We build driverless machines to order for archives and record offices, about 60 a year. These customers keep files in compact shelving, where staff walk long aisles to fetch single boxes. They need a mobile manipulator: a driverless base with an arm and gripper that takes file boxes off the shelf, carries several at once and puts them back. Every site has different shelving, so positions are taught on site and our own technicians service the robot there, with hand tools. People may enter the aisle at any time.

Making cost should stay near €38,000 per robot. We have sheet-metal, welding, machining, printing, coating and assembly shops. Suppliers cast, forge, mould, extrude, stamp, cut gears, bend tube and build circuit boards.

| Need | Target or limit |
|---|---|
| File box | 310 mm high, 220 deep, 20 to 45 thick, up to 3 kg |
| Space beside a shelved box | at least 10 mm |
| Boxes per trip | 10 |
| Middle of box above floor | 900 to 1,900 mm |
| Aisle | 900 mm wide, at least 50 mm free each side of the body |
| Cross-aisle | 1,400 mm wide; body turns on the spot |
| Mass with boxes | at most 330 kg, for the raised floors |
| Driving | 1.2 m/s on the level; 5% ramps |
| Running time | 6 h at 250 W average |
| Existing charging docks | 48 V; two contacts, one above the other, 42 mm apart, their middle 108 mm above the floor |
| Surroundings | indoors, dry, 10 to 35 °C |
| Safety | ISO 3691-4 and ISO 10218; stop within reach from the front and both sides |

The designer's answer:

**What the aisle and the box demand**

Three loads matter: 300 kg on a 5% ramp (about 270 kg of robot and ten full boxes), a 3 kg box at the end of the arm, and the arm's moment on a narrow body. The aisle limits the width to 800 mm. The cross-aisle limits the length, because the corners must turn within 1,400 mm.

**Turning on the spot**

A steered wheel at one end is simple, but the body then pivots near its other end. A body a little over 1 m long would sweep about 1.9 m. Mecanum wheels turn in place, but they cost more and grip poorly on ramps. I choose two driven wheels at mid-length and four swivel castors. The bumper corners then sweep a circle of 1,168 mm.

The robot can't turn inside the aisle, so it must drive out backwards. Two 270° safety scanners therefore sit at opposite corners, in a gap between base and cabinet.

**Keeping the wheels down on a ramp**

With six rigid wheels, the driven pair would hang free at the foot of a ramp. With the castors trailing, the axle must move 9.6 mm there, and as much at the crest. Each wheel sits on a rocker pivoted 190 mm from the axle, with 12.8 mm of drop and 10.0 mm of rise.

An 18 N/mm spring, compressed 32 mm, presses each wheel down with 576 N; at full drop 346 N remains. Climbing takes 300 × 9.81 × (0.05 + 0.02 rolling) = 206 N. At an assumed friction of 0.5, the two wheels grip with 346 N even at full drop. The torque is 103 N × 0.09 m = 9.3 N m per wheel, against 23 N m rated. At 150 rpm a 180 mm wheel runs at 1.41 m/s.

**Reaching the shelves without a lift**

A lift column would reach further, but it adds mass, cost and a moving cable run. A fixed pedestal with its top at 1,150 mm puts the shoulder axis at 1,333 mm. The gripper hangs below the wrist, and the middle of a box on its guide lies about 300 mm below the wrist axis. For a box at 1,900 mm the wrist must rise 867 mm above the shoulder. To clear the body's end the gripper stands about 600 mm out. Even with the wrist as far out as that, the arm needs 1,054 mm of its 572 + 545 = 1,117 mm.

Six axes let the gripper face either shelf and tilt into a leaning rack. The pedestal's posts stand over the cabinet's inner posts, and those over the chassis webs. The shoulder's peak of 333 N m over 0.24 m is about 0.7 kN per post, so the sheet skins needn't carry any of it.

For tipping sideways, about 240 kg below the arm acts 0.23 m inside the castor contacts: 541 N m, against 216 N m from a level, loaded arm.

**Three joint sizes**

Every joint has the same build: hollow strain-wave reducer, frameless motor, brake, two encoder rings and its own drive board. One controller then runs base and arm, where a complete bought arm would bring a second one.

| Joints | Motor × 100 × 0.65 | Rated | Level, stretched, full box (estimate) |
|---|---|---|---|
| 1, 2 | 280 N m | 216 | 216 at joint 2; joint 1 is vertical |
| 3 | 156 N m | 108 | 102 |
| 4 to 6 | 32.5 N m | 32 | 31 at joint 4 |

Full stretch leaves no reserve. At the shelves and racks the gripper stays within 0.75 m. There the shoulder carries at most 12 kg × 9.81 × 0.75 + 17 kg × 9.81 × 0.57 = 183 N m. The three reducers are rated 137, 67 and 24 N m at 2,000 rpm and bear 216, 108 and 39 N m as a mean load, so their life is still to be tested.

The upper arm is 114.3 × 3 mm aluminium tube; 333 N m stresses it to 12 MPa.

**Taking a box by its spine**

Suction cups need a smooth, airtight spine, and a card box with a label isn't one. Two fingers fit the 10 mm gap: each is 3 mm aluminium with a 1 mm rubber pad. One pinion between two racks moves both jaws equally, from 15 to 70 mm. Its 1.6 N m gives 80 N per jaw.

A second slide pulls the box back 200 mm, into two guide channels, so the fingers don't carry it alone while the arm swings. The 64-tooth draw pinion limits the rated pull to 1.6 / 0.032 = 50 N. Two pads at 80 N and an assumed friction of 0.5 hold 80 N, so the box shouldn't slip, provided the driver keeps the motor to its rated torque; its 3 N m peak would pull 94 N. Boxes run on steel pins in the lower channel.

**Ten boxes that stay put**

Two racks of five stand before and behind the pedestal. Each slot is 49.6 mm wide for a 45 mm box. The seats fall 15° toward the back, which holds a box against 2.6 m/s² even without friction. Notches in the dividers let the fingers in beside centred boxes, but not between two 45 mm boxes that lie against the same divider.

**Sixty a year**

The cost aim rules out dies. Apart from posts of sawn tube, chassis, cabinet, covers and racks are laser-cut, with bends where needed; the frames are welded. That asks for flat blanks, open bends and holes that locate the next piece. The five patterns of arm casting are needed 60 or 120 times a year each, so they are sand-cast A356, with at least 2 mm of stock on machined faces. Caps and button recesses are printed in PA12. Joint shafts and cases are turned, with the seats that must run true cut in one chucking. There are no torque sensors; contact is to be sensed through motor current.

Reducers, motors, bearings, scanners, rails, wheels and castors are bought.

**Power, cables and stops**

The 48 V, 40 Ah battery holds 1,920 Wh; six hours at 250 W take 1,500 Wh. It lies low in the base and slides off a blind-mate socket. Two brass strips meet the dock.

The arm's harness runs inside the hollow joints from board to board, with 4 mm² cores to the elbow and 1.5 mm² beyond, where the bores are narrower. It twists with the joints.

Scanners and bumpers bring a controlled stop, then torque off and brakes on. The three stop buttons also open two contactors in series. Two filtered fans cool the cabinet. At their free flow of 135 m³/h, 250 W warms the air by 5.5 K.

**Assembly and service**

The chassis is welded and coated first. Castors, wheel units, drivers, battery, scanners and covers follow, then cabinet, deck, pedestal and racks. Each joint is built on the bench and slid into its housing; radial screws under elastic bands join the links. In service, the doors lift off two pegs, and the wheel drivers come out through a hatch in the cabinet floor.

**Check**

- Boxes: size and thickness met; 332 mm between pins and upper guide, jaws 15 to 70 mm, slots 49.6 mm.
- Payload, 3 kg: to be tested. By estimate joint 2 carries 183 of 216 N m at shelves and racks, but 216 of 216 at full stretch, where joint 4 is at 31 of 32. The arm must be weighed and the reducers' life proved.
- Gap beside a box: met for the finger's size; with its pad it takes 4 of the 10 mm. Whether the other 6 mm cover the arm's position error is still to be worked out.
- Ten boxes: met in number, but missed for the thickest. Two 45 mm boxes leave 7.6 mm between them when centred, but only 3 mm if both lie against the divider, and a finger takes 4 mm, so it won't go in. Before release the dividers must keep the boxes apart by a finger plus the arm's position error on either side, and still let a 45 mm box in. Five such boxes leave 35 mm of the rack's 260 mm inside; four gaps of 8 mm would take 32 mm of that, and leave each box only 0.6 mm of play. A rack 20 mm wider has the room, but gets in the way of the elbow and the fingers as the arm swings. Still to be worked out are the arm's position error at the racks and, from it, the racks' width and place and the arm's way past them. The model still lacks such dividers.
- 900 to 1,900 mm: link lengths suffice; a clear path in a real aisle is to be tested.
- Aisle: met for the body, 704 mm over the stop buttons, 98 mm free each side.
- Cross-aisle: met for the body, 1,168 mm; the folded arm pose is to be tested.
- Mass: not shown. The estimate, about 300 kg with ten full boxes, is less than a tenth under the 330 kg limit; the pieces' masses must be added up and the robot weighed.
- Speed: met, 1.41 m/s against 1.2.
- Ramp: grip met at the assumed friction, 346 N against 206 N. Wheel travel isn't shown: with the castors trailing, only 0.4 mm of rise is spare at the crest. Tolerances and tyre wear must be added up and, if they take more, the rocker's horn shortened.
- Six hours: met at 250 W; the average draw is to be tested.
- Dock: met, strip centres at 87 and 129 mm.
- Surroundings: heat at 35 °C to be tested.
- Safety: missed until the arm's position is limited as described below and the stop buttons sit higher. They are on the front and both sides, but 489 and 187 mm above the floor; ISO 13850 asks for 0.6 to 1.7 m. The side ones could move to the pedestal, the front one up its door. Conformity is to be tested.
- Cost: not costed; parts and hours must be priced against the €38,000 aim. Sand castings, cut sheet, printed caps, one controller and no torque sensors serve it.
- Teaching on site: missed until a three-position enabling switch is wired to the safety controller. ISO 10218 asks for one for whoever teaches beside the arm; the model has none yet.
- Service: covers, caps and links are screwed; the work with hand tools is to be tried.

One trade-off remains. The draw rail overhangs its frame by 214 mm, so acetal glides must carry the slide at the pinion.

The arm has no hard stops, so its travel depends on the controller. A fault there could swing it into someone in the aisle, so before release a safety-rated limit on its position, independent of the controller, must take off torque and set the brakes in time to keep it within the area where the scanners stop it for people. The safety controller can cut the arm's torque and brake lines, but no joint's position reaches it. Still to be worked out are which joints need a second position signal, how that gets to the safety controller, how far the arm runs on before its brakes hold, and how far the scanners' area must reach. The model doesn't have this limit.

design.py (build123d, millimetres) builds the pieces and their assembly, and ends with product, the parts list, where each made piece names the folder of its shop programs. Its other words: bodies: what moves as one, the first standing still; joins: how the copies of a body hold; joints: a tree, each at 0 in the pose drawn; stops: copies that meet at the end of a range; couples: gears, screws, belts and cables; rolls: how it runs on the floor; springs: their two ends; cables: drawn only; order: each copy with the way it comes from, and how far; show: about six seconds of the product at work; along: threaded on before the wire is fixed; carries: the load of its use; yearly: how many are made in a year; spec: the ratings, loads, sizes and flows of such a product; drives: what moves each axis; tools: tool points with their payload. Part 1 of 5:

FILE: design.py
"""Archive file handling robot: a differential-drive base, a control cabinet with two file racks, a six-axis arm and a file gripper."""

import math
from contextlib import contextmanager
from dataclasses import dataclass
from functools import cache, partial

from build123d import *


PITCH = {2: 0.4, 2.5: 0.45, 3: 0.5, 4: 0.7, 5: 0.8, 6: 1, 8: 1.25, 10: 1.5, 12: 1.75}  # ISO metric coarse
CLEAR = {2: 2.4, 2.5: 2.9, 3: 3.4, 4: 4.5, 5: 5.5, 6: 6.6, 8: 9, 10: 11}  # ISO 273 medium
CAP_HEAD = {2: (3.8, 1.5), 2.5: (4.5, 2), 3: (5.5, 2.5), 4: (7, 3), 5: (8.5, 4), 6: (10, 5), 8: (13, 6), 10: (16, 8)}  # ISO 4762: head, key
BUTTON_HEAD = {3: (5.7, 1.65, 2), 4: (7.6, 2.2, 2.5), 5: (9.5, 2.75, 3), 6: (10.5, 3.3, 4), 8: (14, 4.4, 5)}  # ISO 7380: head, height, key
SUNK_HEAD = {3: (6.72, 2), 4: (8.96, 2.5), 5: (11.2, 3)}  # ISO 10642: head, key
NUT = {4: (7, 3.2), 12: (18, 10.8)}  # ISO 4032: across flats, height
WASHER = {4: (9, 4.3, 0.8)}  # ISO 7089: diameter, bore, thickness
EDGE_BREAK = 0.3  # on cut edges that a hand or a cable meets

# Base
LENGTH, BASE_WIDTH, BASE_CORNER = 1000, 680, 80
BASE_LOW, BASE_TOP, COVER_T = 40, 205, 2
BASE_SEAM_X, SEAM_GAP, COVER_PLAY = 350, 1, 0.8
SEAM_SCREWS = [(dx, z) for dx in (-9, 9) for z in (78, 174)]
LIGHT_Z, LIGHT_H, LIGHT_T, LIGHT_END_X, LIGHT_END_Y, LIGHT_WINDOW = 124, 22, 3, 398, 229, 12
BUMPER_H, BUMPER_T, BUMPER_LEAD = 20, 10, (120, 54)
CHARGER_W, CHARGER_H, CHARGER_T, CHARGER_Z = 142, 90, 22, 108
STRIP_L, STRIP_W, STRIP_T, STRIP_Z, STRIP_SINK = 128, 22, 5, 21, 3
STRIP_SCREWS = (-44, 0, 44)
STRIP_SLEEVE = (8, 4.3, 22)
CHARGER_SCREWS = [(y, z) for y in (-62, 62) for z in (-38, 38)]
RECESS_X, RECESS_TOP, RECESS_BOTTOM, RECESS_H, RECESS_LEAN, RECESS_WALL = 202, 164, 116, 40, 30, 3
RECESS_BUTTONS = (-42, -5, 35)
LIDAR_AT, LIDAR_Z, LIDAR_D, LIDAR_H, LIDAR_EARS = (438, -278), 150, 70, 85, 84
FLOOR_Z, FLOOR_T = 42, 6
WEB_Y, WEB_T, CROSS_X, GUSSET_X, GUSSET_FLANGE = 185, 5, 375, 305, (35, 70)
CHASSIS_RAIL_W, CHASSIS_RAIL_T, SHELF_T, LIDAR_STAND_T = 60, 8, 8, 4
CABLE_WAYS, CABLE_WAY_Z, CABLE_WAY_D = (-435, -230, 230, 435), 150, 40
CHASSIS_BOLTS = (-165, 165)
POST_RAIL_L, POST_RAIL_W, POST_AT, POST_BOLT = 330, 48, (120, 200), 32
CASTOR_AT, CASTOR_H, CASTOR_D, CASTOR_TRAIL, CASTOR_BOLTS, CASTOR_ROOM = (385, 261), 100, 75, 30, (80, 60), 142
CASTOR_PLATE, CASTOR_T, CASTOR_HUB, CASTOR_TREAD = (100, 85), 4, 36, 32
WHEEL_D, WHEEL_W, WHEEL_Y, WHEEL_SHAFT = 180, 50, 258, 20
PIVOT_X, PIVOT_D, PIVOT_BRACKET_Y = -190, 16, 254  # the suspension, with 13 of droop for the foot of a 5% ramp and 10 of bump
ROCKER_Y, ROCKER_T, ROCKER_HUB, ROCKER_ARM, ROCKER_TAIL, ROCKER_HORN = 232, 12, 34, 24, 78, 44
MOTOR_SLOT, ROCKER_SLOT = (70, 44), (96, 226)  # in the floor plate: width, and where it begins
SLEEVE_D, BUSH_D, BUSH_L, BUSH_FLANGE, END_PLAY = 32, 22, 13, 3, 0.3
SLEEVE_STOCK = 0.25  # a side, left in the bore until the sleeve is welded in
GEARBOX_W, GEARBOX_PILOT, GEARBOX_PCD = 62, 50, 70
SPRING_D, SPRING_WIRE, SPRING_COILS, SPRING_FREE, SPRING_FITTED, SPRING_Y = 45, 5, 5.5, 90, 58, 232  # 18 N/mm: 580 N on each wheel, 350 N at full droop
SPRING_CUP_T, SPRING_BRACKET_Z, SPRING_BRACKET_T, SPRING_BRACKET_L, SPRING_BRIDGE_T, SPRING_SCREW_X = 3, 148, 12, 160, 8, 46
BATTERY, BATTERY_SCREWS = (210, 330, 150), [(y, z) for y in (-176, 176) for z in (75, 170)]
BATTERY_SOCKET, BATTERY_SOCKET_Z, SOCKET_PLATE_X, SOCKET_PLATE_W = (56, 36, 16), 165, 158, 120
WHEEL_DRIVER, WHEEL_DRIVER_AT = (140, 85, 38), [(-115, -86), (-115, 86)]
POWER_UNIT, POWER_UNIT_AT = (90, 120, 70), (95, 0)

# Cabinet
CABINET_WIDTH, CABINET_CORNER, CABINET_LOW, DECK_Z, DECK_T, SKIN_T = 690, 75, 238, 685, 5, 1.5
DOOR_W, DOOR_GAP, DOOR_FLANGE, DOOR_RIB_Z = 500, 1, 14, 462
VENT_X, VENT_Z, VENT_SLOT, VENT_PITCH, VENT_COUNT = -233, 472, (19, 4), (28.8, 10), (10, 24)
SCREEN, SCREEN_Z, SCREEN_GLASS, SCREEN_BODY = (134, 102, 5), 568, (96, 55), (120, 90, 30)
BUTTON_Z, BUTTON_Y, LOCK_Y, LOCK_Z, LOCK_GRIP, LOCK_FLATS, LOCK_SQUARE = 489, 35, 195, 623, 18, 16, 6
CABINET_FLOOR_T, TOP_FRAME_T, TUBE, TUBE_WALL = 4, 6, 40, 2  # the frame
INNER_POSTS = [(x * POST_AT[0], y * POST_AT[1]) for x in (-1, 1) for y in (-1, 1)]
POST_BOLTS = [(x + dx, y) for x, y in INNER_POSTS for dx in (-POST_BOLT, POST_BOLT)]
KEEPER_T, CATCH_D, CATCH_Z = 4, 16, 659
CORNER_POSTS = [(x, y) for x in (-445, 445) for y in (-280, 280)]
CLEAT_T, CLEAT_LEG, CLEAT_L, CLEAT_HOLE = 3, 28, 40, 18
SKIN_CLEATS, DOOR_CLEATS = (-390, 390), (-180, 180)
FAN, FAN_T, FAN_HOLES, FAN_GUARD_T, FAN_PANEL_Y, FAN_PANEL_W = 120, 25, 105, 1, 325, 200
CONTROLLER, CONTROLLER_X = (280, 250, 240), -285
INERTIAL_UNIT, INERTIAL_AT = (50, 40, 22), (0, -250)
PANEL_X, PANEL_W, PANEL_H, PANEL_T, PANEL_FOOT, DIN_Z, DIN_L, DIN_SCREWS = 190, 440, 400, 4, 45, (130, 300), 400, (-185, 0, 185)
PANEL_SCREWS = (-150, 0, 150)
RESISTOR, RESISTOR_Z = (160, 60, 30), 215
HATCH = (320, 348)

# Pedestal and racks
PEDESTAL_L, PEDESTAL_W, PEDESTAL_CORNER, ARM_Z, LID_T = 360, 686, 75, 1150, 4
PEDESTAL_FOOT_T, ARM_PLATE_T, PEDESTAL_WALL = 8, 15, 3
ARM_PAD, ARM_PAD_STOCK, LID_SCREWS = (192, 130), 5, [(x, y) for x in (-130, 130) for y in (-110, 110)]
BASE_SOCKET, BASE_SOCKET_SCREWS, BASE_PLUG = (38, 23, 21), 28, (28, 46)  # M23 connector: flange, thread and hole; square of its screws; plug
PEDESTAL_BOLTS = [(x, y) for x in (-120, 120) for y in (-245, -155, 155, 245)]
SHROUD_CLEATS = (-60, 60)
RACK_X, RACK_W, RACK_T, RACK_LEAN, RACK_SLOTS = -490, 266, 3, 15, 5
RACK_H, RACK_SEAT, RACK_DEPTH, RACK_NOTCH, RACK_NOTCH_R = 382, 75, 213, (107, 137, 334), 16
RACK_SCREWS = [(x, y) for x in (55, 185) for y in (-105, 105)]
FILE_BOX = (220, 30, 310)

# Arm
FOOT_D, FOOT_H, FOOT_RIM, FOOT_PCD, FOOT_PIN_R = 198, 89, 15, 170, 87
UPPER_ARM, FOREARM = 572, 545
TURN, LEAN, DROP = 14, 29, 29
UPPER_TUBE, FORE_TUBE, LINK_WALL, BOND_GAP, BOND_L, LINK_PIN = 114.3, 80, 3, 0.15, 30, 4
UPPER_FLARE_L, FORE_FLARE_L, UPPER_BAND, FORE_BAND = 86, 52, 22, 18
ELBOW_RISE, ELBOW_REACH, ELBOW_END_D, ELBOW_WALL = 64, 83, 92, 5
GAP, COLLAR, LIP = 1, 3, 2.5  # between a housing's face and the next link; the flange's lip inside the seal
TOOL_FLANGE_D, TOOL_FLANGE_L = 86, 38
ISO_PCD, ISO_RECESS, ISO_PIN = 50, 31.5, 6  # ISO 9409-1-50-4-M6
CAP_WALL, BOARD_T, CAP_POST = 2.5, 1.6, 6
CAP_LIP_T, CAP_LIP_GAP = 1, 1.5  # the lip backs the seam, and stands clear of the housing's bore, which stays as cast
RATIO, EFFICIENCY = 100, 0.65  # of the strain wave units
SOCKET_PIN, SOCKET_PIN_L, SOCKET_PIN_Z, SOCKET_SLOT = 5, 12, 4.5, (5.03, 7.5)
OUTPUT_PIN_L, OUTPUT_PIN_SEAT, OUTPUT_PIN_HOLE, CASE_PIN_L = 10, 5.5, 6, 12
RING_L, RING_SCREW, RING_SCREW_Z, BUSH_WALL, HOLDER_WALL, HOLDER_FOOT = 5.5, 2, 3.3, 1, 1.4, 3
TOOL_BORE, TOOL_POCKET, TOOL_POCKET_PCD, TOOL_POCKET_DEPTH = 28, 12, 70, 30
BEND_RADIUS = 3.2  # of a cable, in diameters


@dataclass(frozen=True)
class Socket:
    """A spigot in a neck, under an elastic band. Two radial pins in slots take the torque, and radial countersunk screws hold it in"""

    bore: float
    seat: float  # diameter under the band
    width: float
    screw: float
    screw_l: float
    count: int
    screw_z: float  # from the mouth

    pin_angles = property(lambda s: (90, 270 - 360 / s.count))  # not opposite, so that the spigot fits one way only
    pin_seat = property(lambda s: SOCKET_PIN_L - (s.seat - s.bore) / 2 + 0.5)


@dataclass(frozen=True)
class Plug:
    """A keyed plug that lies on a drive board"""

    name: str
    pitch: float  # of its two cores
    length: float  # outside its socket
    height: float  # of its axis over the board
    lead: float  # diameter

    room = property(lambda p: p.length + BEND_RADIUS * p.lead + 0.1)  # from its socket to where its lead has turned


XT60, XT30 = Plug("XT60", 7.2, 10, 4.2, 3.2), Plug("XT30", 5, 6.5, 2.6, 2)  # 30 A on 4 mm2, 15 A on 1.5 mm2; twice that as a peak
SIGNAL_PLUG, BRAKE_PLUG = Plug("GH4", 0, 3, 2.2, 2.5), Plug("GH2", 0, 3, 2.2, 1.6)
MR60, MR30 = ("MR60", 20.5, 8.2, 6.2, 16, 7), ("MR30", 11.9, 5.2, 3.5, 10.5, 5)  # motor plugs, 30 and 15 A: width, thickness, pitch, socket's height, length outside it


@dataclass(frozen=True)
class Joint:
    """One size of arm joint. z runs from the output face into the housing, x along the neck."""

    name: str
    d: float
    wall: float
    neck_z: float
    neck_d: float
    neck_l: float
    cut: float  # where the slanted rim crosses the axis
    slant: float
    top: float
    socket: Socket
    size: int  # of the strain wave unit
    flange: tuple  # its diameter, thickness, bolt circle, screws, thread, screw length
    seat: float
    body: tuple  # diameter, depth behind the seat
    output: tuple  # diameter, bolt circle, screws, thread, screw length, web of the output flange
    intake: tuple  # input end: diameter, z, bolt circle, thread, screw length, bore
    pin: float  # the dowels that clock both sides of the unit
    motor: tuple  # stator diameter, stack, end winding, stator bore, rotor bore, rim
    winding: tuple  # rpm and amps at 48 V and rated torque, diameter of the three leads together
    case: tuple  # diameter, flange thickness, rear wall
    bearing: tuple  # number, bore, diameter, width
    washer: tuple  # wave washer behind it: bore, sheet, working height, newtons
    brake: tuple  # diameter, thickness, thread, screw length, across the flats of its hub
    tube: tuple  # cable tube: diameter of its ends, bore, diameter between them, bore of the rotor shaft
    posts: tuple  # radius, number, length
    ledge: float  # thickness of the housing's inner flange
    plugs: tuple  # for 48 V toward the bore and toward the neck, and the motor's
    bore_sockets: tuple  # angle and radius of the mouths for 48 V and for the signals
    rim_sockets: tuple  # angles of the neck's signal socket and of the brake's
    lane: float  # radius at which the leads run down beside the motor
    reducer: tuple  # N m at 2000 rpm, and the most that it bears as a mean load
    ratings: tuple  # motor N m, brake N m, joint's rated and peak N m, degrees a second
    grams: tuple  # reducer housing, output, input, stack, windings, rotor, brake

    peak_amps = property(lambda j: round(j.winding[1] * j.ratings[3] / (RATIO * EFFICIENCY * j.ratings[0])))
    mouth = property(lambda j: j.flange[0] + 0.5)
    ledge_z = property(lambda j: j.seat + j.case[1])
    stack_z = property(lambda j: j.intake[1] + 1.5)
    stack_end = property(lambda j: j.stack_z + j.motor[1])
    wall_z = property(lambda j: j.stack_end + j.motor[2] + 2)
    back = property(lambda j: j.wall_z + j.case[2])
    hub = property(lambda j: (j.back + 0.5, j.back + j.brake[1] + 0.4))
    ring_z = property(lambda j: (j.hub[1] + 0.1, j.hub[1] + RING_L + 0.6))
    ring_d = property(lambda j: j.bearing[1] + 8)
    board_z = property(lambda j: j.back + j.posts[2])
    board_d = property(lambda j: 2 * j.posts[0] + 10)
    board_bore = property(lambda j: j.tube[0] + 2 * BUSH_WALL + 0.1)
    spoke = property(lambda j: 90 if j.posts[1] == 4 else 120)  # halfway between two posts
    plug_r = property(lambda j: j.posts[0] - 0.5)
    reader_x = property(lambda j: -j.ring_d / 2 - 4)
    lip_d = property(lambda j: j.output[0] + 8)
    offset = property(lambda j: j.neck_z + GAP + COLLAR)


LARGE = Joint("Large", 148, 4.5, 90, 145, 88, 151, 14, 174, Socket(130, 141, 13, 4, 12, 12, 7.4),
              size=32, flange=(142, 11, 132, 12, 5, 25), seat=25, body=(115, 32.5), output=(97, 72, 12, 5, 16, 9), intake=(54, 65, 45, 4, 35, 36), pin=4,
              motor=(115, 25, 6.5, 87, 72, 2.8), winding=(2000, 23, 5.6), case=(122, 5, 10.5), bearing=(6807, 35, 47, 7), washer=(39.2, 0.6, 2.2, 90),
              brake=(92, 16, 4, 22, 33), tube=(25, 22, 28, 29), posts=(52.5, 4, 30), ledge=12,
              plugs=(XT60, XT60, MR60), bore_sockets=((-90, 24), (-135, 22)), rim_sockets=(-25, -160), lane=65,
              reducer=(137, 216), ratings=(4.3, 5, 216, 333, 120), grams=(2500, 750, 250, 549, 375, 367, 620))
MEDIUM = Joint("Medium", 117, 4, 75, UPPER_TUBE, 68, 122, 14, 141, Socket(101, 111, 10.5, 3, 12, 12, 6),
               size=25, flange=(110, 9, 102, 12, 4, 22), seat=21, body=(90, 27.5), output=(76, 57, 12, 4, 12, 7), intake=(42, 54.5, 35.5, 3, 30, 29), pin=3,
               motor=(85, 23, 5.5, 63, 51, 2.2), winding=(3000, 19.5, 4.4), case=(95, 4, 10.5), bearing=(6805, 25, 37, 7), washer=(31, 0.5, 2.2, 65),
               brake=(68, 14, 3, 20, 23.4), tube=(18, 15, 20, 21), posts=(39, 4, 28), ledge=10,
               plugs=(XT30, XT60, MR30), bore_sockets=((-90, 16), (-135, 18)), rim_sockets=(-27, -160), lane=51,
               reducer=(67, 108), ratings=(2.4, 2, 108, 157, 180), grams=(1150, 400, 150, 290, 235, 212, 290))
SMALL = Joint("Small", 88, 4, 64, 86, 55, 89, 26, 115, Socket(75, 83, 10.5, 3, 10, 8, 6),
              size=17, flange=(80, 7, 74, 12, 3, 16), seat=16, body=(64, 22), output=(54, 40, 12, 3, 10, 6), intake=(32, 44.5, 27.5, 2.5, 16, 19), pin=3,
              motor=(60, 10, 4.5, 43, 33, 1.8), winding=(4000, 5.5, 3.5), case=(68, 3, 10), bearing=(6804, 20, 32, 7), washer=(26.4, 0.4, 1.6, 50),
              brake=(46, 12, 2.5, 16, 18.4), tube=(14, 12, 15, 15.8), posts=(28, 3, 28), ledge=8,
              plugs=(XT30, XT30, MR30), bore_sockets=((-127, 13.5), (-83, 17)), rim_sockets=(-35, 32), lane=38,
              reducer=(24, 39), ratings=(0.5, 0.7, 32, 54, 180), grams=(450, 150, 90, 68, 72, 54, 110))
FORE_SOCKET = Socket(78, 87, 10.5, 3, 10, 8, 6)
WRIST_NECK_D, WRIST_NECK_L = 83, 50
BASE_CAP_TOP, BASE_CAP_SLANT = 167, 7

# Gripper: z = 0 is the tool flange, the fingers point to -x
FRAME_H, FRAME_W, FRAME_D, PLATE_T, SIDE_T = 368, 112, 76, 8, 6
FRAME_HOLE, FRAME_HOLES, FRAME_SCREWS, CROSS_SCREWS = 42, (-57, -158, -284), (-26, 0, 26), (-16, 16)
BOTTOM_WINDOWS, CROSS_WINDOW = ((0, 66, 90), (-149, 82, 42)), (-4, 40, 44)  # x, length, width
GUIDE_X, GUIDE_W, GUIDE_H, GUIDE_T, UPPER_GUIDE_T, GUIDE_FEET = (-198, -48), 62, 49, 3, 2, [(x, y) for x in (-99, -70) for y in (-17, 17)]
GLIDE_PINS, GLIDE_PIN_D, GLIDE_PIN_Z, GLIDE_RECESS = [-160 + 12 * k for k in range(9)], 5, 15, (114, 14, 0.5)
GLIDE_PIN_HOLE = 4.98  # reamed under size, as only their fit keeps the pins in
RAMP_NOSE, RAMP_W = 1, 44
GLIDE_D, GLIDE_PLAY, GLIDE_STEM, LOW_GLIDES, SIDE_GLIDE_Z = 10, 0.05, 4, [(-26, y) for y in (-19.5, 19.5)], -216
SIDE_GLIDE_PLAY = 0.3  # a side, less than the beam's gap to the draw pinion
CROSS_Z, RAIL_Z, RAIL_PLATE_X = -104, -246, -58
RAIL_X, RAIL_HOLES, CARRIAGES, CARRIAGE_L, CARRIAGE_H, STROKE = (-55, 252), [-37.5 + 25 * k for k in range(12)], (-30, 20), 35, 13, 200  # miniature profile rail 12
BEAM_X, BEAM_W, BEAM_LOW, BEAM_TOP, BEAM_FLOOR = (-228, 40), 50, -243, -201, 5
BEAM_POCKETS = ((-210, -180, 28), (-176, -128, 42), (-120, -58, 42), (-50, 36, 42))  # from, to, width
BEAM_CHANNEL, BEAM_WINDOW, BEAM_HOLE_DEPTH = 28, 26, 1.5
BEAM_HOLE, BEAM_HOLES = 4.5, [(-203 + 33 * k, -211) for k in range(5)] + [(-203 + 56 * k, -223) for k in range(3)]
DRAW_TEETH, JAW_TEETH, MODULE, BACKLASH, PINION_HOLES = 64, 20, 1, 0.1, (40, 15)
DRAW_RACK_X, DRAW_RACK_SCREWS, RACK_BAR = (-214, 16), (-200, -105, -10), (8, 12)
DRAW_MOTOR, DRAW_MOTOR_Y, MOTOR_PLATE_T = (36, 64, 28, 8), 16.5, 6  # diameter, length, bolt circle, shaft
JAW_MOTOR = (28, 62, 22, 6)
JAW_Z, JAW_PLATE_T, JAW_PLATE_W, JAW_RAIL_Z, JAW_RAIL_SCREWS = -180, 6, 72, 30, (-20, 20)
JAW_RAIL, JAW_CARRIAGE_X, JAW_CARRIAGE_L, JAW_CARRIAGE_H = (9, 6.5), 3, 39.9, 10
OPENING, JAW_RANGE, PAD_T = 38, (15, 70), 1  # between the fingers; between their pads
CARRIER_T, CARRIER_Z, CARRIER_END, JAW_RACK_SCREWS, JAW_RACK_BAR = 12, (11, 43), 22, (-5, 13), (6, 10)
FINGER_L, FINGER_H, FINGER_T, FINGER_HOLE, FINGER_PITCH, FINGER_SCREWS = 97, 80, 3, 10, (20, 18), (17, 36)
FINGER_FILLET = 8  # where the blade leaves its root
HOOD_L, HOOD_TOP, HOOD_SCREW = 72, -161, (-190, 20)
CAMERA, CAMERA_X, CAMERA_SCREWS, CAMERA_LEAD = (44, 90, 41), -171, (-14, 14), (-140, 12)
GRIPPER_DRIVER, RFID_READER = (50, 56, 26), (40, 56, 14)
GROMMET_D, DRAW_LEAD, CROSS_LEAD = 9, (0, -38), (29, 0)
TOOL_PLUG, TOOL_PLUG_HOLE = (15, 40), 18  # M12 connector
DIAMOND_HEAD, DIAMOND_LAND, DIAMOND_SHANK, DIAMOND_FIT = 7, 1, (4, 6), 0.01  # DIN 6321 C, which clocks the gripper on the tool flange

# Sizes that follow from those above
FLOOR_TOP, COVER_TOP, AXLE_Z = FLOOR_Z + FLOOR_T, BASE_TOP - COVER_T, WHEEL_D / 2
COVER_IN_X, COVER_IN_Y = LENGTH / 2 - COVER_T, BASE_WIDTH / 2 - COVER_T
WEB_OUT, WEB_TOP, CHASSIS_RAIL_X = WEB_Y + WEB_T, CABINET_LOW - CHASSIS_RAIL_T, CROSS_X + WEB_T - CHASSIS_RAIL_W / 2
GUSSET_W = COVER_IN_Y - WEB_T - WEB_OUT
BATTERY_FACE = CROSS_X + WEB_T
SLEEVE_L = PIVOT_BRACKET_Y - WEB_OUT - 2 * (BUSH_FLANGE + END_PLAY)
SPRING_LOW = AXLE_Z + ROCKER_HUB + SPRING_CUP_T
SPRING_TOP, SPRING_BRACKET_TOP = SPRING_LOW + SPRING_FITTED + SPRING_CUP_T, SPRING_BRACKET_Z + SPRING_BRACKET_T
CABINET_FLOOR, DECK_LOW = CABINET_LOW + CABINET_FLOOR_T, DECK_Z - DECK_T
TOP_FRAME_Z = DECK_LOW - TOP_FRAME_T
SKIN_IN_X, SKIN_IN_Y = LENGTH / 2 - SKIN_T, CABINET_WIDTH / 2 - SKIN_T
ARM_PLATE_Z = ARM_Z - LID_T - ARM_PLATE_T
CABINET_POST_L, PEDESTAL_POST_L = TOP_FRAME_Z - CABINET_FLOOR, ARM_PLATE_Z - DECK_Z - PEDESTAL_FOOT_T
SHROUD_CLEAT_Y = PEDESTAL_W / 2 - SKIN_T
RACK_PITCH, RACK_BACK = (RACK_W - RACK_T) / RACK_SLOTS, -PEDESTAL_L / 2 - 0.5 - RACK_X
UPPER_TUBE_Z = LARGE.neck_l + UPPER_FLARE_L
UPPER_TUBE_L = UPPER_ARM - UPPER_TUBE_Z - MEDIUM.neck_l
FORE_TUBE_Z = ELBOW_REACH + FORE_FLARE_L
FORE_TUBE_L = FOREARM - FORE_TUBE_Z - WRIST_NECK_L
FRAME_IN = FRAME_W / 2 - SIDE_T
BEAM_SEAT = RAIL_Z + CARRIAGE_H
DRAW_Z = BEAM_LOW - DRAW_TEETH * MODULE / 2
JAW_FACE = BEAM_X[0] - JAW_PLATE_T
CARRIER_X = JAW_FACE - JAW_CARRIAGE_H
JAW_TRAVEL = [(opening - OPENING) / 2 + PAD_T for opening in JAW_RANGE]

SUB = Mode.SUBTRACT
SIDES = (-1, 1)
X, Y, Z = Vector(1, 0, 0), Vector(0, 1, 0), Vector(0, 0, 1)


# ---------------------------------------------------------------- features
def sin(a):
    return math.sin(math.radians(a))


def cos(a):
    return math.cos(math.radians(a))


def grid(a, b):
    """The four corners of a rectangle a x b."""
    return [(x * a / 2, y * b / 2) for x in SIDES for y in SIDES]


def circle(d, count, start=0):
    return [(d / 2 * cos(start + 360 * k / count), d / 2 * sin(start + 360 * k / count)) for k in range(count)]


def facing(at, z, x=None):
    """A place at a point, with its z along a direction."""
    return Location(Plane(Vector(at), x_dir=x, z_dir=z))


def level(points, z, up=1):
    return [facing((x, y, z), (0, 0, up), (1, 0, 0)) for x, y in points]


def radial(d, count, z):
    """Places round a cylinder, looking outward, half a step off x."""
    return [facing((x, y, z), (x, y, 0), (0, 0, 1)) for x, y in circle(d, count, 180 / count)]


def block(xs, ys, zs, mode=Mode.ADD):
    with Locations(tuple((a + b) / 2 for a, b in (xs, ys, zs))):
        Box(*(abs(b - a) for a, b in (xs, ys, zs)), mode=mode)


def span(size):
    return (-size / 2, size / 2)


def rod(d, z0, z1, mode=Mode.ADD):
    with Locations((0, 0, (z0 + z1) / 2)):
        Cylinder(d / 2, abs(z1 - z0), mode=mode)


def holes(places, d, depth):
    """Holes that run down the -z of each place."""
    with Locations(*places):
        rod(d, -depth, 0.05, SUB)


def tapped(places, m, depth):
    """Blind threads, drilled two pitches deeper."""
    holes(places, m, depth)
    holes(places, round(m - PITCH[m], 2), depth + 2 * PITCH[m])


def countersunk(places, m, depth):
    """For ISO 10642 heads, which lie 0.2 below the face."""
    top = SUNK_HEAD[m][0] / 2 + 0.3
    with Locations(*places), Locations((0, 0, 0.1)):
        Cone(0.5, top, top - 0.5, align=(Align.CENTER, Align.CENTER, Align.MAX), mode=SUB)
    holes(places, CLEAR[m], depth)


def outline(corners):
    """A face from corners (a, b); a third number is a chamfer, or if negative a radius."""
    points = [Vector(c[0], c[1]) for c in corners]
    marks = []
    for k, (p, corner) in enumerate(zip(points, corners)):
        u, v = (points[k - 1] - p).normalized(), (points[(k + 1) % len(points)] - p).normalized()
        size, half = corner[2] if len(corner) > 2 else 0, math.acos(max(-1, u.dot(v))) / 2
        back = size if size >= 0 else -size / math.tan(half)
        middle = p + (u + v).normalized() * (size - size / math.sin(half)) if size < 0 else None
        marks.append((p + u * back, middle, p + v * back))
    edges = []
    for (a, middle, b), (following, _, _) in zip(marks, marks[1:] + marks[:1]):
        if (b - a).length > 1e-6:
            edges.append(Edge.make_three_point_arc(a, middle, b) if middle is not None else Edge.make_line(a, b))
        if (following - b).length > 1e-6:
            edges.append(Edge.make_line(b, following))
    return Face(Wire(edges))


def strip(line, t, r):
    """The section of bent sheet: t thick, left of the line, with inside radius r at every corner."""
    points = [Vector(*p) for p in line]
    ways = [(b - a).normalized() for a, b in zip(points, points[1:])]
    right, left = [], []
    for p, u, v in zip(points, ways[:1] + ways, ways + ways[-1:]):
        n, m, turn = Vector(-u.Y, u.X), Vector(-v.Y, v.X), u.cross(v).Z
        q = p + (n + m) * (t / (1 + n.dot(m)))
        radii = (0, 0) if abs(turn) < 1e-9 else (r + t, r) if turn > 0 else (r, r + t)
        right.append((p.X, p.Y, -radii[0]))
        left.append((q.X, q.Y, -radii[1]))
    return outline(right + left[::-1])


def pull(face, z0, z1, plane=Plane.XY, mode=Mode.ADD):
    """Extrudes a face between two heights over a plane."""
    extrude(plane.offset(z0) * face, amount=z1 - z0, dir=plane.z_dir, mode=mode)


def rounded(a, b, r, at=(0, 0)):
    return outline([(at[0] + x * a / 2, at[1] + y * b / 2, -r) for x, y in ((-1, -1), (1, -1), (1, 1), (-1, 1))])


def spin(profile, mode=Mode.ADD):
    """Revolves corners (r, z) about z."""
    revolve(Plane.XZ * outline(profile), Axis.Z, mode=mode)


def hexagon(across, z0, z1, mode=Mode.ADD):
    pull(outline(circle(across / cos(30), 6, 30)), z0, z1, mode=mode)


@cache
def make_ring(outside, inside, z0, z1):
    with BuildPart() as ring:
        rod(outside, z0, z1)
        rod(inside, z0, z1, SUB)
    return ring.part


# ---------------------------------------------------------------- standard parts
def shank(m, top, length):
    return [(m / 2, top), (m / 2, -length, 0.1 * m), (0, -length)]


def make_cap_screw(m, length):
    head, key = CAP_HEAD[m]
    with BuildPart() as screw:
        spin([(0, m), (head / 2, m, 0.08 * m), (head / 2, 0), *shank(m, 0, length)])
        hexagon(key, 0.45 * m, m, SUB)
    return screw.part


def make_button_screw(m, length):
    head, high, key = BUTTON_HEAD[m]
    with BuildPart() as screw:
        spin([(0, high), (0.7 * key, high), (0.45 * head, 0.45 * high), (head / 2, 0.15 * high), (head / 2, 0), *shank(m, 0, length)])
        hexagon(key, 0.3 * high, high, SUB)
    return screw.part


def make_sunk_screw(m, length):
    head, key = SUNK_HEAD[m]
    with BuildPart() as screw:
        spin([(0, 0), (head / 2, 0), *shank(m, (m - head) / 2, length)])
        hexagon(key, -0.44 * m, 0, SUB)
    return screw.part


def make_set_screw(m, length):
    with BuildPart() as screw:
        spin([(0, 0), *shank(m, 0, length)])
        hexagon(m / 2, -0.45 * length, 0, SUB)
    return screw.part


def make_dowel(d, length):
    with BuildPart() as pin:
        spin([(0, 0), (d / 2, 0, 0.1 * d), (d / 2, length, 0.1 * d), (0, length)])
    return pin.part


def make_diamond_pin():
    """Its head stands on z = 0 and bears on two lands, along x only."""
    r, stem, low = (ISO_PIN - DIAMOND_FIT) / 2, (DIAMOND_SHANK[0] + DIAMOND_FIT) / 2, -DIAMOND_SHANK[1]
    with BuildPart() as pin:
        spin([(0, low), (stem, low, 0.4), (stem, 0), (r, 0), (r, DIAMOND_HEAD, 0.6), (0, DIAMOND_HEAD)])
        for side in SIDES:
            flanks = [(-r, DIAMOND_LAND / 2), (0, DIAMOND_LAND / 2 + r * sin(30) / cos(30)), (r, DIAMOND_LAND / 2), (r, ISO_PIN), (-r, ISO_PIN)]
            pull(outline([(x, side * y) for x, y in flanks]), 0, DIAMOND_HEAD, mode=SUB)
    return pin.part


def make_nut(m, across, high):
    with BuildPart() as nut:
        hexagon(across, 0, high)
        rod(m, 0, high, SUB)
    return nut.part


def make_standoff(length):
    """M3, male and female."""
    with BuildPart() as post:
        hexagon(5.5, 0, length)
        rod(3, -6, 0)
        rod(3, length - min(length - 1, 7), length, SUB)
    return post.part


def case_holes(size):
    return grid(size[0] + 16, size[1] - 24)


def make_case(size, m):
    """An electrical unit in its case, with a mounting flange at each end."""
    with BuildPart() as case:
        pull(rounded(size[0], size[1], 4), 0, size[2])
        pull(rounded(size[0] + 30, size[1] - 8, 3), 0, 3)
        holes(level(case_holes(size), 3), CLEAR[m], 3)
    return case.part


def make_button(m, head, rise):
    """A panel button, its collar on z = 0, with thread and contacts behind."""
    with BuildPart() as button:
        neck = [(head / 2, rise - 9), (m / 2, rise - 11), (m / 2, 4)] if rise > 12 else [(head / 2, 3)]
        spin([(0, rise), (head / 2, rise, -min(5, rise / 3)), *neck, (m / 2 + 2.5, neck[-1][1]), (m / 2 + 2.5, 0), (m / 2, 0), (m / 2, -14), (m / 2 - 1.5, -14), (m / 2 - 1.5, -32), (0, -32)])
    return button.part


# ---------------------------------------------------------------- chassis, a weldment
def corners(at):
    return [(x * at[0], y * at[1]) for x in SIDES for y in SIDES]


def shifted(points, at):
    return [(at[0] + x, at[1] + y) for x, y in points]


def pivot_screws(side):
    return [(PIVOT_X + dx, side * (PIVOT_BRACKET_Y + 32)) for dx in (-16, 16)]


def make_floor_plate():
    with BuildPart() as plate:
        pull(rounded(2 * (COVER_IN_X - COVER_PLAY), 2 * (COVER_IN_Y - COVER_PLAY), BASE_CORNER - COVER_T), 0, FLOOR_T)
        holes(level(corners(CASTOR_AT), FLOOR_T), CASTOR_ROOM, FLOOR_T)
        for side in SIDES:
            for wide, start in (MOTOR_SLOT, ROCKER_SLOT, (WHEEL_D, WHEEL_Y - 9)):  # the wheel unit goes in from the side, and sinks into these as it droops
                pull(rounded(wide, BASE_WIDTH, 6, (0, side * (start + BASE_WIDTH / 2))), 0, FLOOR_T, mode=SUB)
            holes(level(pivot_screws(side), FLOOR_T), 6, FLOOR_T)
            holes(level(shifted([(y, x) for x, y in case_holes(WHEEL_DRIVER)], WHEEL_DRIVER_AT[side > 0]), FLOOR_T), 4, FLOOR_T)
        holes(level(shifted(case_holes(POWER_UNIT), POWER_UNIT_AT), FLOOR_T), 4, FLOOR_T)
    return plate.part


def make_long_web():
    end, box = COVER_IN_X - 6, CROSS_X + WEB_T
    half = [(45, 138, -8), (45, FLOOR_TOP), (end, FLOOR_TOP), (end, COVER_TOP), (box, COVER_TOP), (box, WEB_TOP)]
    with BuildPart() as web:
        pull(outline(half + [(-c[0], *c[1:]) for c in half[::-1]]), 0, WEB_T)
        holes(level([(PIVOT_X, AXLE_Z)], WEB_T), 12.5, WEB_T)
        holes(level([(x, CABLE_WAY_Z) for x in CABLE_WAYS], WEB_T), CABLE_WAY_D, WEB_T)
    return web.part


def make_cross_web():
    """A portal; the battery slides in through the rear one."""
    with BuildPart() as web:
        block(span(2 * WEB_Y), (FLOOR_TOP, WEB_TOP), (0, WEB_T))
        pull(rounded(BATTERY[1] + 4, 2 * (BATTERY[2] + 3), 4, (0, FLOOR_TOP)), 0, WEB_T, mode=SUB)
        holes(level(BATTERY_SCREWS, WEB_T), 5, WEB_T)
    return web.part


def make_battery():
    """A slide-in pack with a front plate and a handle; the origin lies behind the plate, on the floor."""
    deep, wide, high = BATTERY
    with BuildPart() as pack:
        block((-deep, 0), span(wide), (0, high))
        block((0, 3), span(2 * WEB_Y - 6), (0, high))
        pull(rounded(BATTERY_SOCKET[0] + 0.6, BATTERY_SOCKET[1] + 0.6, 4, (0, BATTERY_SOCKET_Z - FLOOR_TOP)), -deep, BATTERY_SOCKET[2] - deep, Plane.YZ, SUB)  # its plug
        pull(strip([(3, -60), (33, -60), (33, 60), (3, 60)], 6, 6), high / 2 - 6, high / 2 + 6)
        holes([facing((3, y, z - FLOOR_TOP), (1, 0, 0)) for y, z in BATTERY_SCREWS], CLEAR[5], 3)
    return pack.part


BATTERY_SOCKET_SCREWS = [(side * (BATTERY_SOCKET[0] / 2 + 8), 0) for side in SIDES]


def make_socket_plate():
    """Stands behind the battery; the origin is the middle of its socket."""
    wide, high, _ = BATTERY_SOCKET
    with BuildPart() as plate:
        pull(outline([(-SOCKET_PLATE_W / 2, FLOOR_TOP - BATTERY_SOCKET_Z), (SOCKET_PLATE_W / 2, FLOOR_TOP - BATTERY_SOCKET_Z), (SOCKET_PLATE_W / 2, high / 2 + 12, -8), (-SOCKET_PLATE_W / 2, high / 2 + 12, -8)]), -WEB_T, 0)
        pull(rounded(wide + 1, high + 1, 4), -WEB_T, 0, mode=SUB)
        holes(level(BATTERY_SOCKET_SCREWS, 0), 4, WEB_T)
    return plate.part


def make_battery_socket():
    """The battery slides on to its nose, so it comes out with no cable to undo."""
    wide, high, nose = BATTERY_SOCKET
    with BuildPart() as socket:
        pull(rounded(wide, high, 4), -WEB_T - 10, 3 + nose)
        chamfer(socket.edges().group_by(Axis.Z)[-1], 2.5)
        pull(rounded(wide + 28, high + 6, 4), 0, 3)
        holes(level(BATTERY_SOCKET_SCREWS, 3), CLEAR[4], 3)
    return socket.part


def make_post_rail():
    """Lies on a long web, under two of the posts that carry the arm."""
    with BuildPart() as rail:
        pull(rounded(POST_RAIL_L, POST_RAIL_W, 5), 0, CHASSIS_RAIL_T)
        holes(level([(x, 0) for x, y in POST_BOLTS if y > 0], CHASSIS_RAIL_T), 8, CHASSIS_RAIL_T)
    return rail.part


def make_chassis_rail():
    with BuildPart() as rail:
        block(span(CHASSIS_RAIL_W), span(2 * WEB_OUT), (0, CHASSIS_RAIL_T))
        holes(level([(0, y) for y in CHASSIS_BOLTS], CHASSIS_RAIL_T), 8, CHASSIS_RAIL_T)
    return rail.part


def make_gusset():
    """Carries a castor shelf; its flange carries the top of a side cover."""
    with BuildPart() as gusset:
        pull(strip([(WEB_T, FLOOR_TOP), (WEB_T, COVER_TOP), (WEB_T - GUSSET_FLANGE[0], COVER_TOP)], WEB_T, WEB_T), *span(GUSSET_W), Plane.XZ)
        for side in SIDES:
            block(span(GUSSET_W), (side * GUSSET_FLANGE[1] / 2, side * GUSSET_W), (COVER_TOP - 3 * WEB_T, COVER_TOP), SUB)
        holes([facing((WEB_T, 0, CABLE_WAY_Z), (1, 0, 0))], CABLE_WAY_D, WEB_T)
    return gusset.part


def make_castor_shelf():
    x0, x1, y1 = GUSSET_X + WEB_T, COVER_IN_X - 6, COVER_IN_Y - WEB_T
    with BuildPart() as shelf:
        pull(outline([(x0, WEB_OUT), (x1, WEB_OUT), (x1, y1, 6 - BASE_CORNER), (x0, y1)]), *span(SHELF_T))
        holes(level(shifted(grid(*CASTOR_BOLTS), CASTOR_AT), SHELF_T / 2), 8, SHELF_T)
    return shelf.part


def make_seam_post():
    with BuildPart() as post:
        block((GUSSET_X, BASE_SEAM_X + 25), (FLOOR_TOP, COVER_TOP), span(WEB_T))
        holes(level([(BASE_SEAM_X + dx, z) for dx, z in SEAM_SCREWS], WEB_T / 2), 4, WEB_T)
    return post.part


def make_lidar_stand():
    high, t = LIDAR_Z - CASTOR_H - SHELF_T, LIDAR_STAND_T
    with BuildPart() as stand:
        pull(strip([(56, -high), (56, 0), (-56, 0), (-56, -high)], t, t), *span(30), Plane.XZ)
        holes(level([(x, 0) for x in span(LIDAR_EARS)], 0), 4, t)
    return stand.part


# ---------------------------------------------------------------- wheels and suspension
def make_rocker():
    """The origin is the axle. Its heel meets the floor plate, its horn the spring bracket."""
    hub, arm, waist = ROCKER_HUB, ROCKER_ARM, ROCKER_HUB + 8
    with BuildPart() as rocker:
        pull(outline([(PIVOT_X - arm, -arm, -20), (-waist, -arm, -6), (-hub, -hub, -6), (hub, -hub, -6), (waist, -arm, -6), (ROCKER_TAIL, -arm), (ROCKER_TAIL, ROCKER_HORN), (ROCKER_TAIL - 18, ROCKER_HORN),
                      (ROCKER_TAIL - 18, arm, -6), (waist, arm, -6), (hub, hub, -6), (-hub, hub, -6), (-waist, arm, -6), (PIVOT_X - arm, arm, -20)]), 0, ROCKER_T)
        holes(level([(0, 0)], ROCKER_T), GEARBOX_PILOT + 0.3, ROCKER_T)
        holes(level([(PIVOT_X, 0)], ROCKER_T), SLEEVE_D + 0.3, ROCKER_T)
        holes(level(circle(GEARBOX_PCD, 4, 45), ROCKER_T), CLEAR[5], ROCKER_T)
    return rocker.part


def rocker_swing(x, z, stop):
    """Degrees that the rocker rises until its corner (x, z) reaches the height stop."""
    return math.degrees(math.asin((stop - AXLE_Z) / math.hypot(x - PIVOT_X, z)) - math.atan2(z, x - PIVOT_X))


PIN_L = PIVOT_BRACKET_Y + FLOOR_T - WEB_OUT
CUP_PILOT = SPRING_D / 2 - SPRING_WIRE - 1
CUP_PROFILE = [(0, 0), (SPRING_D / 2, 0, 0.5), (SPRING_D / 2, SPRING_CUP_T, 0.5), (CUP_PILOT, SPRING_CUP_T), (CUP_PILOT, SPRING_CUP_T + 8, 1.5), (0, SPRING_CUP_T + 8)]


def sleeve_profile(stock=0):
    bore, mouth = BUSH_D / 2 - stock, 0.5 + stock
    return [(bore, 0, mouth), (SLEEVE_D / 2, 0, 0.5), (SLEEVE_D / 2, SLEEVE_L, 0.5), (bore, SLEEVE_L, mouth)]


def make_rocker_sleeve():
    """The seats of its bushes are reamed H7 after welding."""
    with BuildPart() as sleeve:
        spin(sleeve_profile())
    return sleeve.part


def make_rocker_pin():
    """ISO 7379 shoulder screw."""
    r, head = PIVOT_D / 2 - 0.02, PIN_L + 0.2
    with BuildPart() as pin:
        spin([(0, -18), (6, -18, 1.2), (6, -4), (4.7, -4), (4.7, 0), (r, 0, 0.5), (r, head), (12, head), (12, head + 11, 0.8), (0, head + 11)])
        hexagon(8, head + 5, head + 11, SUB)
    return pin.part


def make_spring_cup():
    with BuildPart() as cup:
        spin(CUP_PROFILE)
    return cup.part


def make_rocker_bush():
    with BuildPart() as bush:
        spin([(PIVOT_D / 2, -BUSH_L), (BUSH_D / 2 + 0.022, -BUSH_L, 0.4), (BUSH_D / 2 + 0.022, 0), (14, 0), (14, BUSH_FLANGE), (PIVOT_D / 2, BUSH_FLANGE)])
    return bush.part


def make_pivot_bracket():
    with BuildPart() as bracket:
        pull(strip([(0, AXLE_Z + 22), (0, FLOOR_TOP), (46, FLOOR_TOP)], FLOOR_T, 8), *span(56), Plane.YZ)
        holes([facing((0, FLOOR_T, AXLE_Z), (0, 1, 0))], PIVOT_D + 0.3, FLOOR_T)
        holes(level([(x - PIVOT_X, y - PIVOT_BRACKET_Y) for x, y in pivot_screws(1)], FLOOR_TOP + FLOOR_T), CLEAR[6], FLOOR_T)
    return bracket.part


SPRING_SCREWS = [(side * SPRING_SCREW_X, SPRING_Y) for side in SIDES]


def make_spring_bracket():
    """A fork round the spring, welded on a long web."""
    end, gap, tip = SPRING_BRACKET_L / 2, SPRING_D / 2 + 4, SPRING_Y + 14
    half = [(end, WEB_OUT), (end, tip, -3), (gap, tip, -3), (gap, SPRING_Y - gap, -20)]
    with BuildPart() as bracket:
        pull(outline(half + [(-c[0], *c[1:]) for c in half[::-1]]), 0, SPRING_BRACKET_T)
        holes(level(SPRING_SCREWS, SPRING_BRACKET_T), 8, SPRING_BRACKET_T)
    return bracket.part


def make_spring_bridge():
    """Two long screws catch while the spring is still slack, and draw it down on two spacers, whose length sets the preload."""
    with BuildPart() as bridge:
        pull(rounded(2 * SPRING_SCREW_X + 26, 36, 8, (0, SPRING_Y)), 0, SPRING_BRIDGE_T)
        holes(level(SPRING_SCREWS, SPRING_BRIDGE_T), CLEAR[8], SPRING_BRIDGE_T)
    return bridge.part


WHEEL_HUB = (WHEEL_Y - 6 - ROCKER_Y, WHEEL_Y + 34 - ROCKER_Y)  # from the gearbox's face
WHEEL_KEY = (WHEEL_HUB[0] + 6, WHEEL_HUB[1] - 6)


def make_wheel_motor():
    """Planetary gearbox, servo motor, brake and encoder; the face lies on z = 0."""
    with BuildPart() as motor:
        pull(rounded(GEARBOX_W, GEARBOX_W, 5), -88, 0)
        pull(rounded(60, 60, 8), -185, -88)
        rod(56, -212, -185)
        rod(GEARBOX_PILOT, 0, 5)
        rod(WHEEL_SHAFT + 5.2, -30, 5, SUB)
        holes(level(circle(GEARBOX_PCD, 4, 45), 0), 5, 10)
    return motor.part


def make_wheel_shaft():
    with BuildPart() as shaft:
        rod(WHEEL_SHAFT + 5, -29.8, WHEEL_HUB[0])
        rod(WHEEL_SHAFT - 0.02, WHEEL_HUB[0], WHEEL_HUB[1] - 1)
        block((WHEEL_SHAFT / 2 - 3.5, WHEEL_SHAFT), span(6), WHEEL_KEY, SUB)
        holes(level([(0, 0)], WHEEL_HUB[1] - 1), 6, 16)
    return shaft.part


def make_wheel_key():
    with BuildPart() as key:
        block((WHEEL_SHAFT / 2 - 3.5, WHEEL_SHAFT / 2 + 2.5), span(6), WHEEL_KEY)
    return key.part


def make_drive_wheel():
    r, z0 = WHEEL_D / 2, WHEEL_Y - ROCKER_Y
    with BuildPart() as wheel:
        spin([(WHEEL_SHAFT / 2, WHEEL_HUB[0], 0.5), (22, WHEEL_HUB[0]), (22, z0 + 12), (r - 20, z0 + 12), (r - 18, z0), (r, z0, -5), (r, z0 + WHEEL_W, -5), (r - 18, z0 + WHEEL_W),
              (r - 20, z0 + 24), (22, z0 + 24), (22, WHEEL_HUB[1]), (WHEEL_SHAFT / 2, WHEEL_HUB[1])])
        block((0, WHEEL_SHAFT / 2 + 2.8), span(6), WHEEL_HUB, SUB)
    return wheel.part


CASTOR_AXLE = facing((-CASTOR_TRAIL, 0, CASTOR_D / 2 - CASTOR_H), Y, X)


def make_castor_plate():
    race = -CASTOR_T - 4
    with BuildPart() as plate:
        pull(rounded(*CASTOR_PLATE, 8), -CASTOR_T, 0)
        holes(level(grid(*CASTOR_BOLTS), 0), CLEAR[8], CASTOR_T)
        spin([(0, -CASTOR_T), (22, -CASTOR_T), (27, race), (6, race), (6, race - CASTOR_T - 5.2), (9, race - CASTOR_T - 5.2), (6, race - CASTOR_T - 7.5), (0, race - CASTOR_T - 7.5)])  # upper race and king pin
        rod(15, -CASTOR_T / 2, 0, SUB)
    return plate.part


def make_castor_fork():
    top, wide = -CASTOR_T - 9, CASTOR_HUB + 2 * CASTOR_T
    with BuildPart() as fork:
        pull(strip([(wide / 2, -CASTOR_H), (wide / 2, top), (-wide / 2, top), (-wide / 2, -CASTOR_H)], CASTOR_T, 1.5 * CASTOR_T), *span(2 * CASTOR_D), Plane.YZ)
        with BuildSketch(Plane.XZ):
            with Locations((-CASTOR_TRAIL, CASTOR_D / 2 - CASTOR_H)):
                Circle(10.4)
            with Locations((0, top - 5)):
                Rectangle(58, 10)
            make_hull()
        extrude(amount=CASTOR_D, both=True, mode=Mode.INTERSECT)
        spin([(0, top), (28, top), (27, top + 4.8), (0, top + 4.8)])  # lower race
        rod(12.2, top - 5, 0, SUB)
        with Locations(CASTOR_AXLE):
            rod(8, *span(wide + 12.8))
        for side in SIDES:
            pull(outline(circle(12.8 / cos(30), 6)), wide / 2, wide / 2 + 5.2, Plane(CASTOR_AXLE.position, X, Y * side))
    return fork.part


def make_castor_wheel():
    r, hub = CASTOR_D / 2, CASTOR_HUB / 2 - 0.2
    half = [(4.1, hub), (13, hub), (13, 6), (25, 6), (25, CASTOR_TREAD / 2), (r, CASTOR_TREAD / 2, -4)]
    with BuildPart() as wheel:
        revolve(CASTOR_AXLE * (Plane.XZ * outline(half + [(c[0], -c[1], *c[2:]) for c in half[::-1]])), Axis(CASTOR_AXLE.position, Y))
    return wheel.part


# ---------------------------------------------------------------- base covers and fittings
def end_line(out):
    """Round the rear end of the base, so far outside its covers."""
    x, y, seam = LENGTH / 2 + out, BASE_WIDTH / 2 + out, BASE_SEAM_X + SEAM_GAP / 2
    return [(seam, -y), (x, -y), (x, y), (seam, y)]


def corner_line(out, short=0):
    return [(LENGTH / 2 + out, LIGHT_END_Y + short), (LENGTH / 2 + out, BASE_WIDTH / 2 + out), (LIGHT_END_X + short, BASE_WIDTH / 2 + out)]

def make_end_cover(charger):
    with BuildPart() as cover:
        pull(strip(end_line(0), COVER_T, BASE_CORNER - COVER_T), BASE_LOW, COVER_TOP)
        for side in SIDES:
            holes([facing((BASE_SEAM_X + dx, side * BASE_WIDTH / 2, z), (0, side, 0)) for dx, z in SEAM_SCREWS if dx > 0], CLEAR[4], COVER_T)
            block((LIGHT_END_X + 5, LENGTH), (side * (LIGHT_END_Y + 5), side * LENGTH), (LIGHT_Z - LIGHT_WINDOW / 2, LIGHT_Z + LIGHT_WINDOW / 2), SUB)
        holes([facing((LENGTH / 2, *BUMPER_LEAD), (1, 0, 0))], 6.5, COVER_T)
        if charger:
            pull(rounded(106, 62, 5, (0, CHARGER_Z)), COVER_IN_X, LENGTH / 2, Plane.YZ, SUB)
            holes([facing((LENGTH / 2, y, CHARGER_Z + z), (1, 0, 0)) for y, z in CHARGER_SCREWS], CLEAR[4], COVER_T)
    return cover.part


def make_light_lens():
    with BuildPart() as lens:
        pull(strip(corner_line(LIGHT_T), LIGHT_T, BASE_CORNER), *span(LIGHT_H))
    return lens.part


def make_light_strip():
    with BuildPart() as leds:
        pull(strip(corner_line(0, 8), 1.8, BASE_CORNER - 1.8), *span(8))
    return leds.part


def make_bumper():
    with BuildPart() as bumper:
        pull(strip(end_line(BUMPER_T), BUMPER_T, BASE_CORNER), BASE_LOW, BASE_LOW + BUMPER_H)
        outer = [e for e in bumper.edges() if e.bounding_box().size.Z < 1e-3 and (abs(e.center().Y) > BASE_WIDTH / 2 + BUMPER_T - 0.1 or e.center().X > LENGTH / 2 + BUMPER_T - 0.1
                                                                                  or e.geom_type == GeomType.CIRCLE and e.radius > BASE_CORNER + 1)]
        fillet(outer, 7)
    return bumper.part


RECESS_LOW, RECESS_DEEP = BASE_TOP - RECESS_H, RECESS_H * math.tan(math.radians(RECESS_LEAN))


def recess_outline(grow, top):
    run = (RECESS_TOP - RECESS_BOTTOM) / 2 / RECESS_H
    low = RECESS_LOW - grow
    half = [(RECESS_BOTTOM / 2 + grow * 1.2 + run * (z - RECESS_LOW), z) for z in (low, top)]
    return outline([(RECESS_X + x, z) for x, z in half] + [(RECESS_X - x, z) for x, z in half[::-1]])


def make_side_cover():
    """The near one, as it stands. The far one is the same, turned round"""
    with BuildPart() as cover:
        block(span(2 * BASE_SEAM_X - SEAM_GAP), (BASE_LOW, COVER_TOP), (0, COVER_T))
        pull(recess_outline(0, BASE_TOP), 0, COVER_T, mode=SUB)
        holes(level([(s * (BASE_SEAM_X + dx), z) for s in SIDES for dx, z in SEAM_SCREWS if dx < 0], COVER_T), CLEAR[4], COVER_T)
    return cover.part


def recess_seats():
    """On the sloping face, in the side cover's coordinates."""
    return [facing((RECESS_X + x, RECESS_LOW + RECESS_H * 0.55, COVER_T - RECESS_DEEP * 0.55), (0, sin(RECESS_LEAN), cos(RECESS_LEAN)), (1, 0, 0)) for x in RECESS_BUTTONS]


def make_button_recess():
    slope = Plane(recess_seats()[0])
    with BuildPart() as scoop:
        pull(recess_outline(0, BASE_TOP), -30, COVER_T)
        split(bisect_by=slope, keep=Keep.TOP)
    with BuildPart() as recess:
        pull(recess_outline(RECESS_WALL, COVER_TOP), -30, 0)
        split(bisect_by=slope.offset(-RECESS_WALL), keep=Keep.TOP)
        pull(recess_outline(8, COVER_TOP), -2, 0)  # flange, bonded behind the cover
        add(scoop.part, mode=SUB)
        with Locations(*recess_seats()):
            rod(16.3, -RECESS_WALL - 1, 1, SUB)
    return recess.part


def lidar_places():
    return [Rot(0, 0, turn) * Pos(*LIDAR_AT, LIDAR_Z) * Rot(0, 0, 45) for turn in (0, 180)]


def make_side_top():
    """Welded on a side cover, with which it slides off."""
    with BuildPart() as top:
        block(span(2 * BASE_SEAM_X - SEAM_GAP), (-BASE_WIDTH / 2, -WEB_OUT - 1.5), (0, COVER_T))
        pull(rounded(RECESS_TOP, 2 * RECESS_DEEP, 1, (RECESS_X, -BASE_WIDTH / 2)), 0, COVER_T, mode=SUB)
    return top.part


def make_end_top():
    """Welded on an end cover. Its notch lets it slide past the lidar"""
    with BuildPart() as top:
        pull(outline([(x, y, -BASE_CORNER * (x == LENGTH / 2)) for x, y in end_line(0)]), 0, COVER_T)
        pull(rounded(2 * (CROSS_X + WEB_T) + 3, 2 * WEB_OUT + 3, 1), 0, COVER_T, mode=SUB)
        holes(level([LIDAR_AT], COVER_T), LIDAR_D + 3, COVER_T)
        block((0, LIDAR_AT[0]), [LIDAR_AT[1] + y for y in span(LIDAR_D + 3)], (0, COVER_T), SUB)
    return top.part


def make_lidar():
    r = LIDAR_D / 2
    with BuildPart() as lidar:
        spin([(0, 0), (r, 0), (r, 61, 1.5), (r - 11, 61), (r - 5, LIDAR_H - 3), (r - 5, LIDAR_H, 1), (0, LIDAR_H)])
        pull(rounded(LIDAR_EARS + 12, 20, 5), 0, 4)
        holes(level([(x, 0) for x in span(LIDAR_EARS)], 4), CLEAR[4], 4)
    return lidar.part


def make_charging_block():
    """z = 0 lies on the front cover; x runs across the robot."""
    with BuildPart() as body:
        pull(rounded(CHARGER_W, CHARGER_H, 6), 0, CHARGER_T)
        for side in SIDES:
            pull(rounded(STRIP_L + 0.6, STRIP_W + 0.6, 3.3, (0, side * STRIP_Z)), CHARGER_T - STRIP_SINK, CHARGER_T, mode=SUB)
        pull(rounded(96, 10, 4), CHARGER_T - 6, CHARGER_T, mode=SUB)  # creepage slot
        holes(level([(x, s * STRIP_Z) for x in STRIP_SCREWS for s in SIDES], CHARGER_T), CLEAR[4], CHARGER_T)
        holes(level([(s * STRIP_SCREWS[0], s * STRIP_Z) for s in SIDES], CHARGER_T), STRIP_SLEEVE[0] + 0.5, CHARGER_T)  # for the sleeves
        tapped(level(CHARGER_SCREWS, 0, -1), 4, 12)
    return body.part


LUG_BARREL = facing((8.3, 0, 2.8), X)


def make_ring_terminal():
    with BuildPart() as lug:
        rod(9.5, 0, 1)
        block((0, 8.1), span(4.76), (0, 1))
        rod(4.3, 0, 1, SUB)
        add(LUG_BARREL * make_ring(5.6, 3.6, -0.8, 5.4))
    return lug.part


def make_terminal_sleeve():
    with BuildPart() as sleeve, Locations(LUG_BARREL):
        rod(6.7, 0, 13.5)
        rod(5.66, 0, 13.5, SUB)
    return sleeve.part


def make_charging_strip():
    with BuildPart() as contact:
        pull(rounded(STRIP_L, STRIP_W, 3), 0, STRIP_T)
        countersunk(level([(x, 0) for x in STRIP_SCREWS], STRIP_T), 4, STRIP_T)
    return contact.part


# ---------------------------------------------------------------- cabinet
def inside_skin():
    return rounded(2 * (SKIN_IN_X - COVER_PLAY), 2 * (SKIN_IN_Y - COVER_PLAY), CABINET_CORNER - SKIN_T)


SKIN_SCREWS = [(x, s * (SKIN_IN_Y - CLEAT_HOLE)) for x in SKIN_CLEATS for s in SIDES]
DOOR_PEGS = [(s * (SKIN_IN_X - CLEAT_HOLE), y) for y in DOOR_CLEATS for s in SIDES]
CABINET_BOLTS = [(s * CHASSIS_RAIL_X, y) for y in CHASSIS_BOLTS for s in SIDES]
FAN_FEET = [(VENT_X + dx, 37 - FAN_PANEL_Y) for dx in (-70, 70)]
PANEL_FEET = [(PANEL_X + PANEL_FOOT - 15, y) for y in PANEL_SCREWS]
SHROUD_SCREWS = [(x, s * (SHROUD_CLEAT_Y - CLEAT_HOLE)) for x in SHROUD_CLEATS for s in SIDES]
RACK_FEET = [(s * (RACK_X + x), y) for x, y in RACK_SCREWS for s in SIDES]
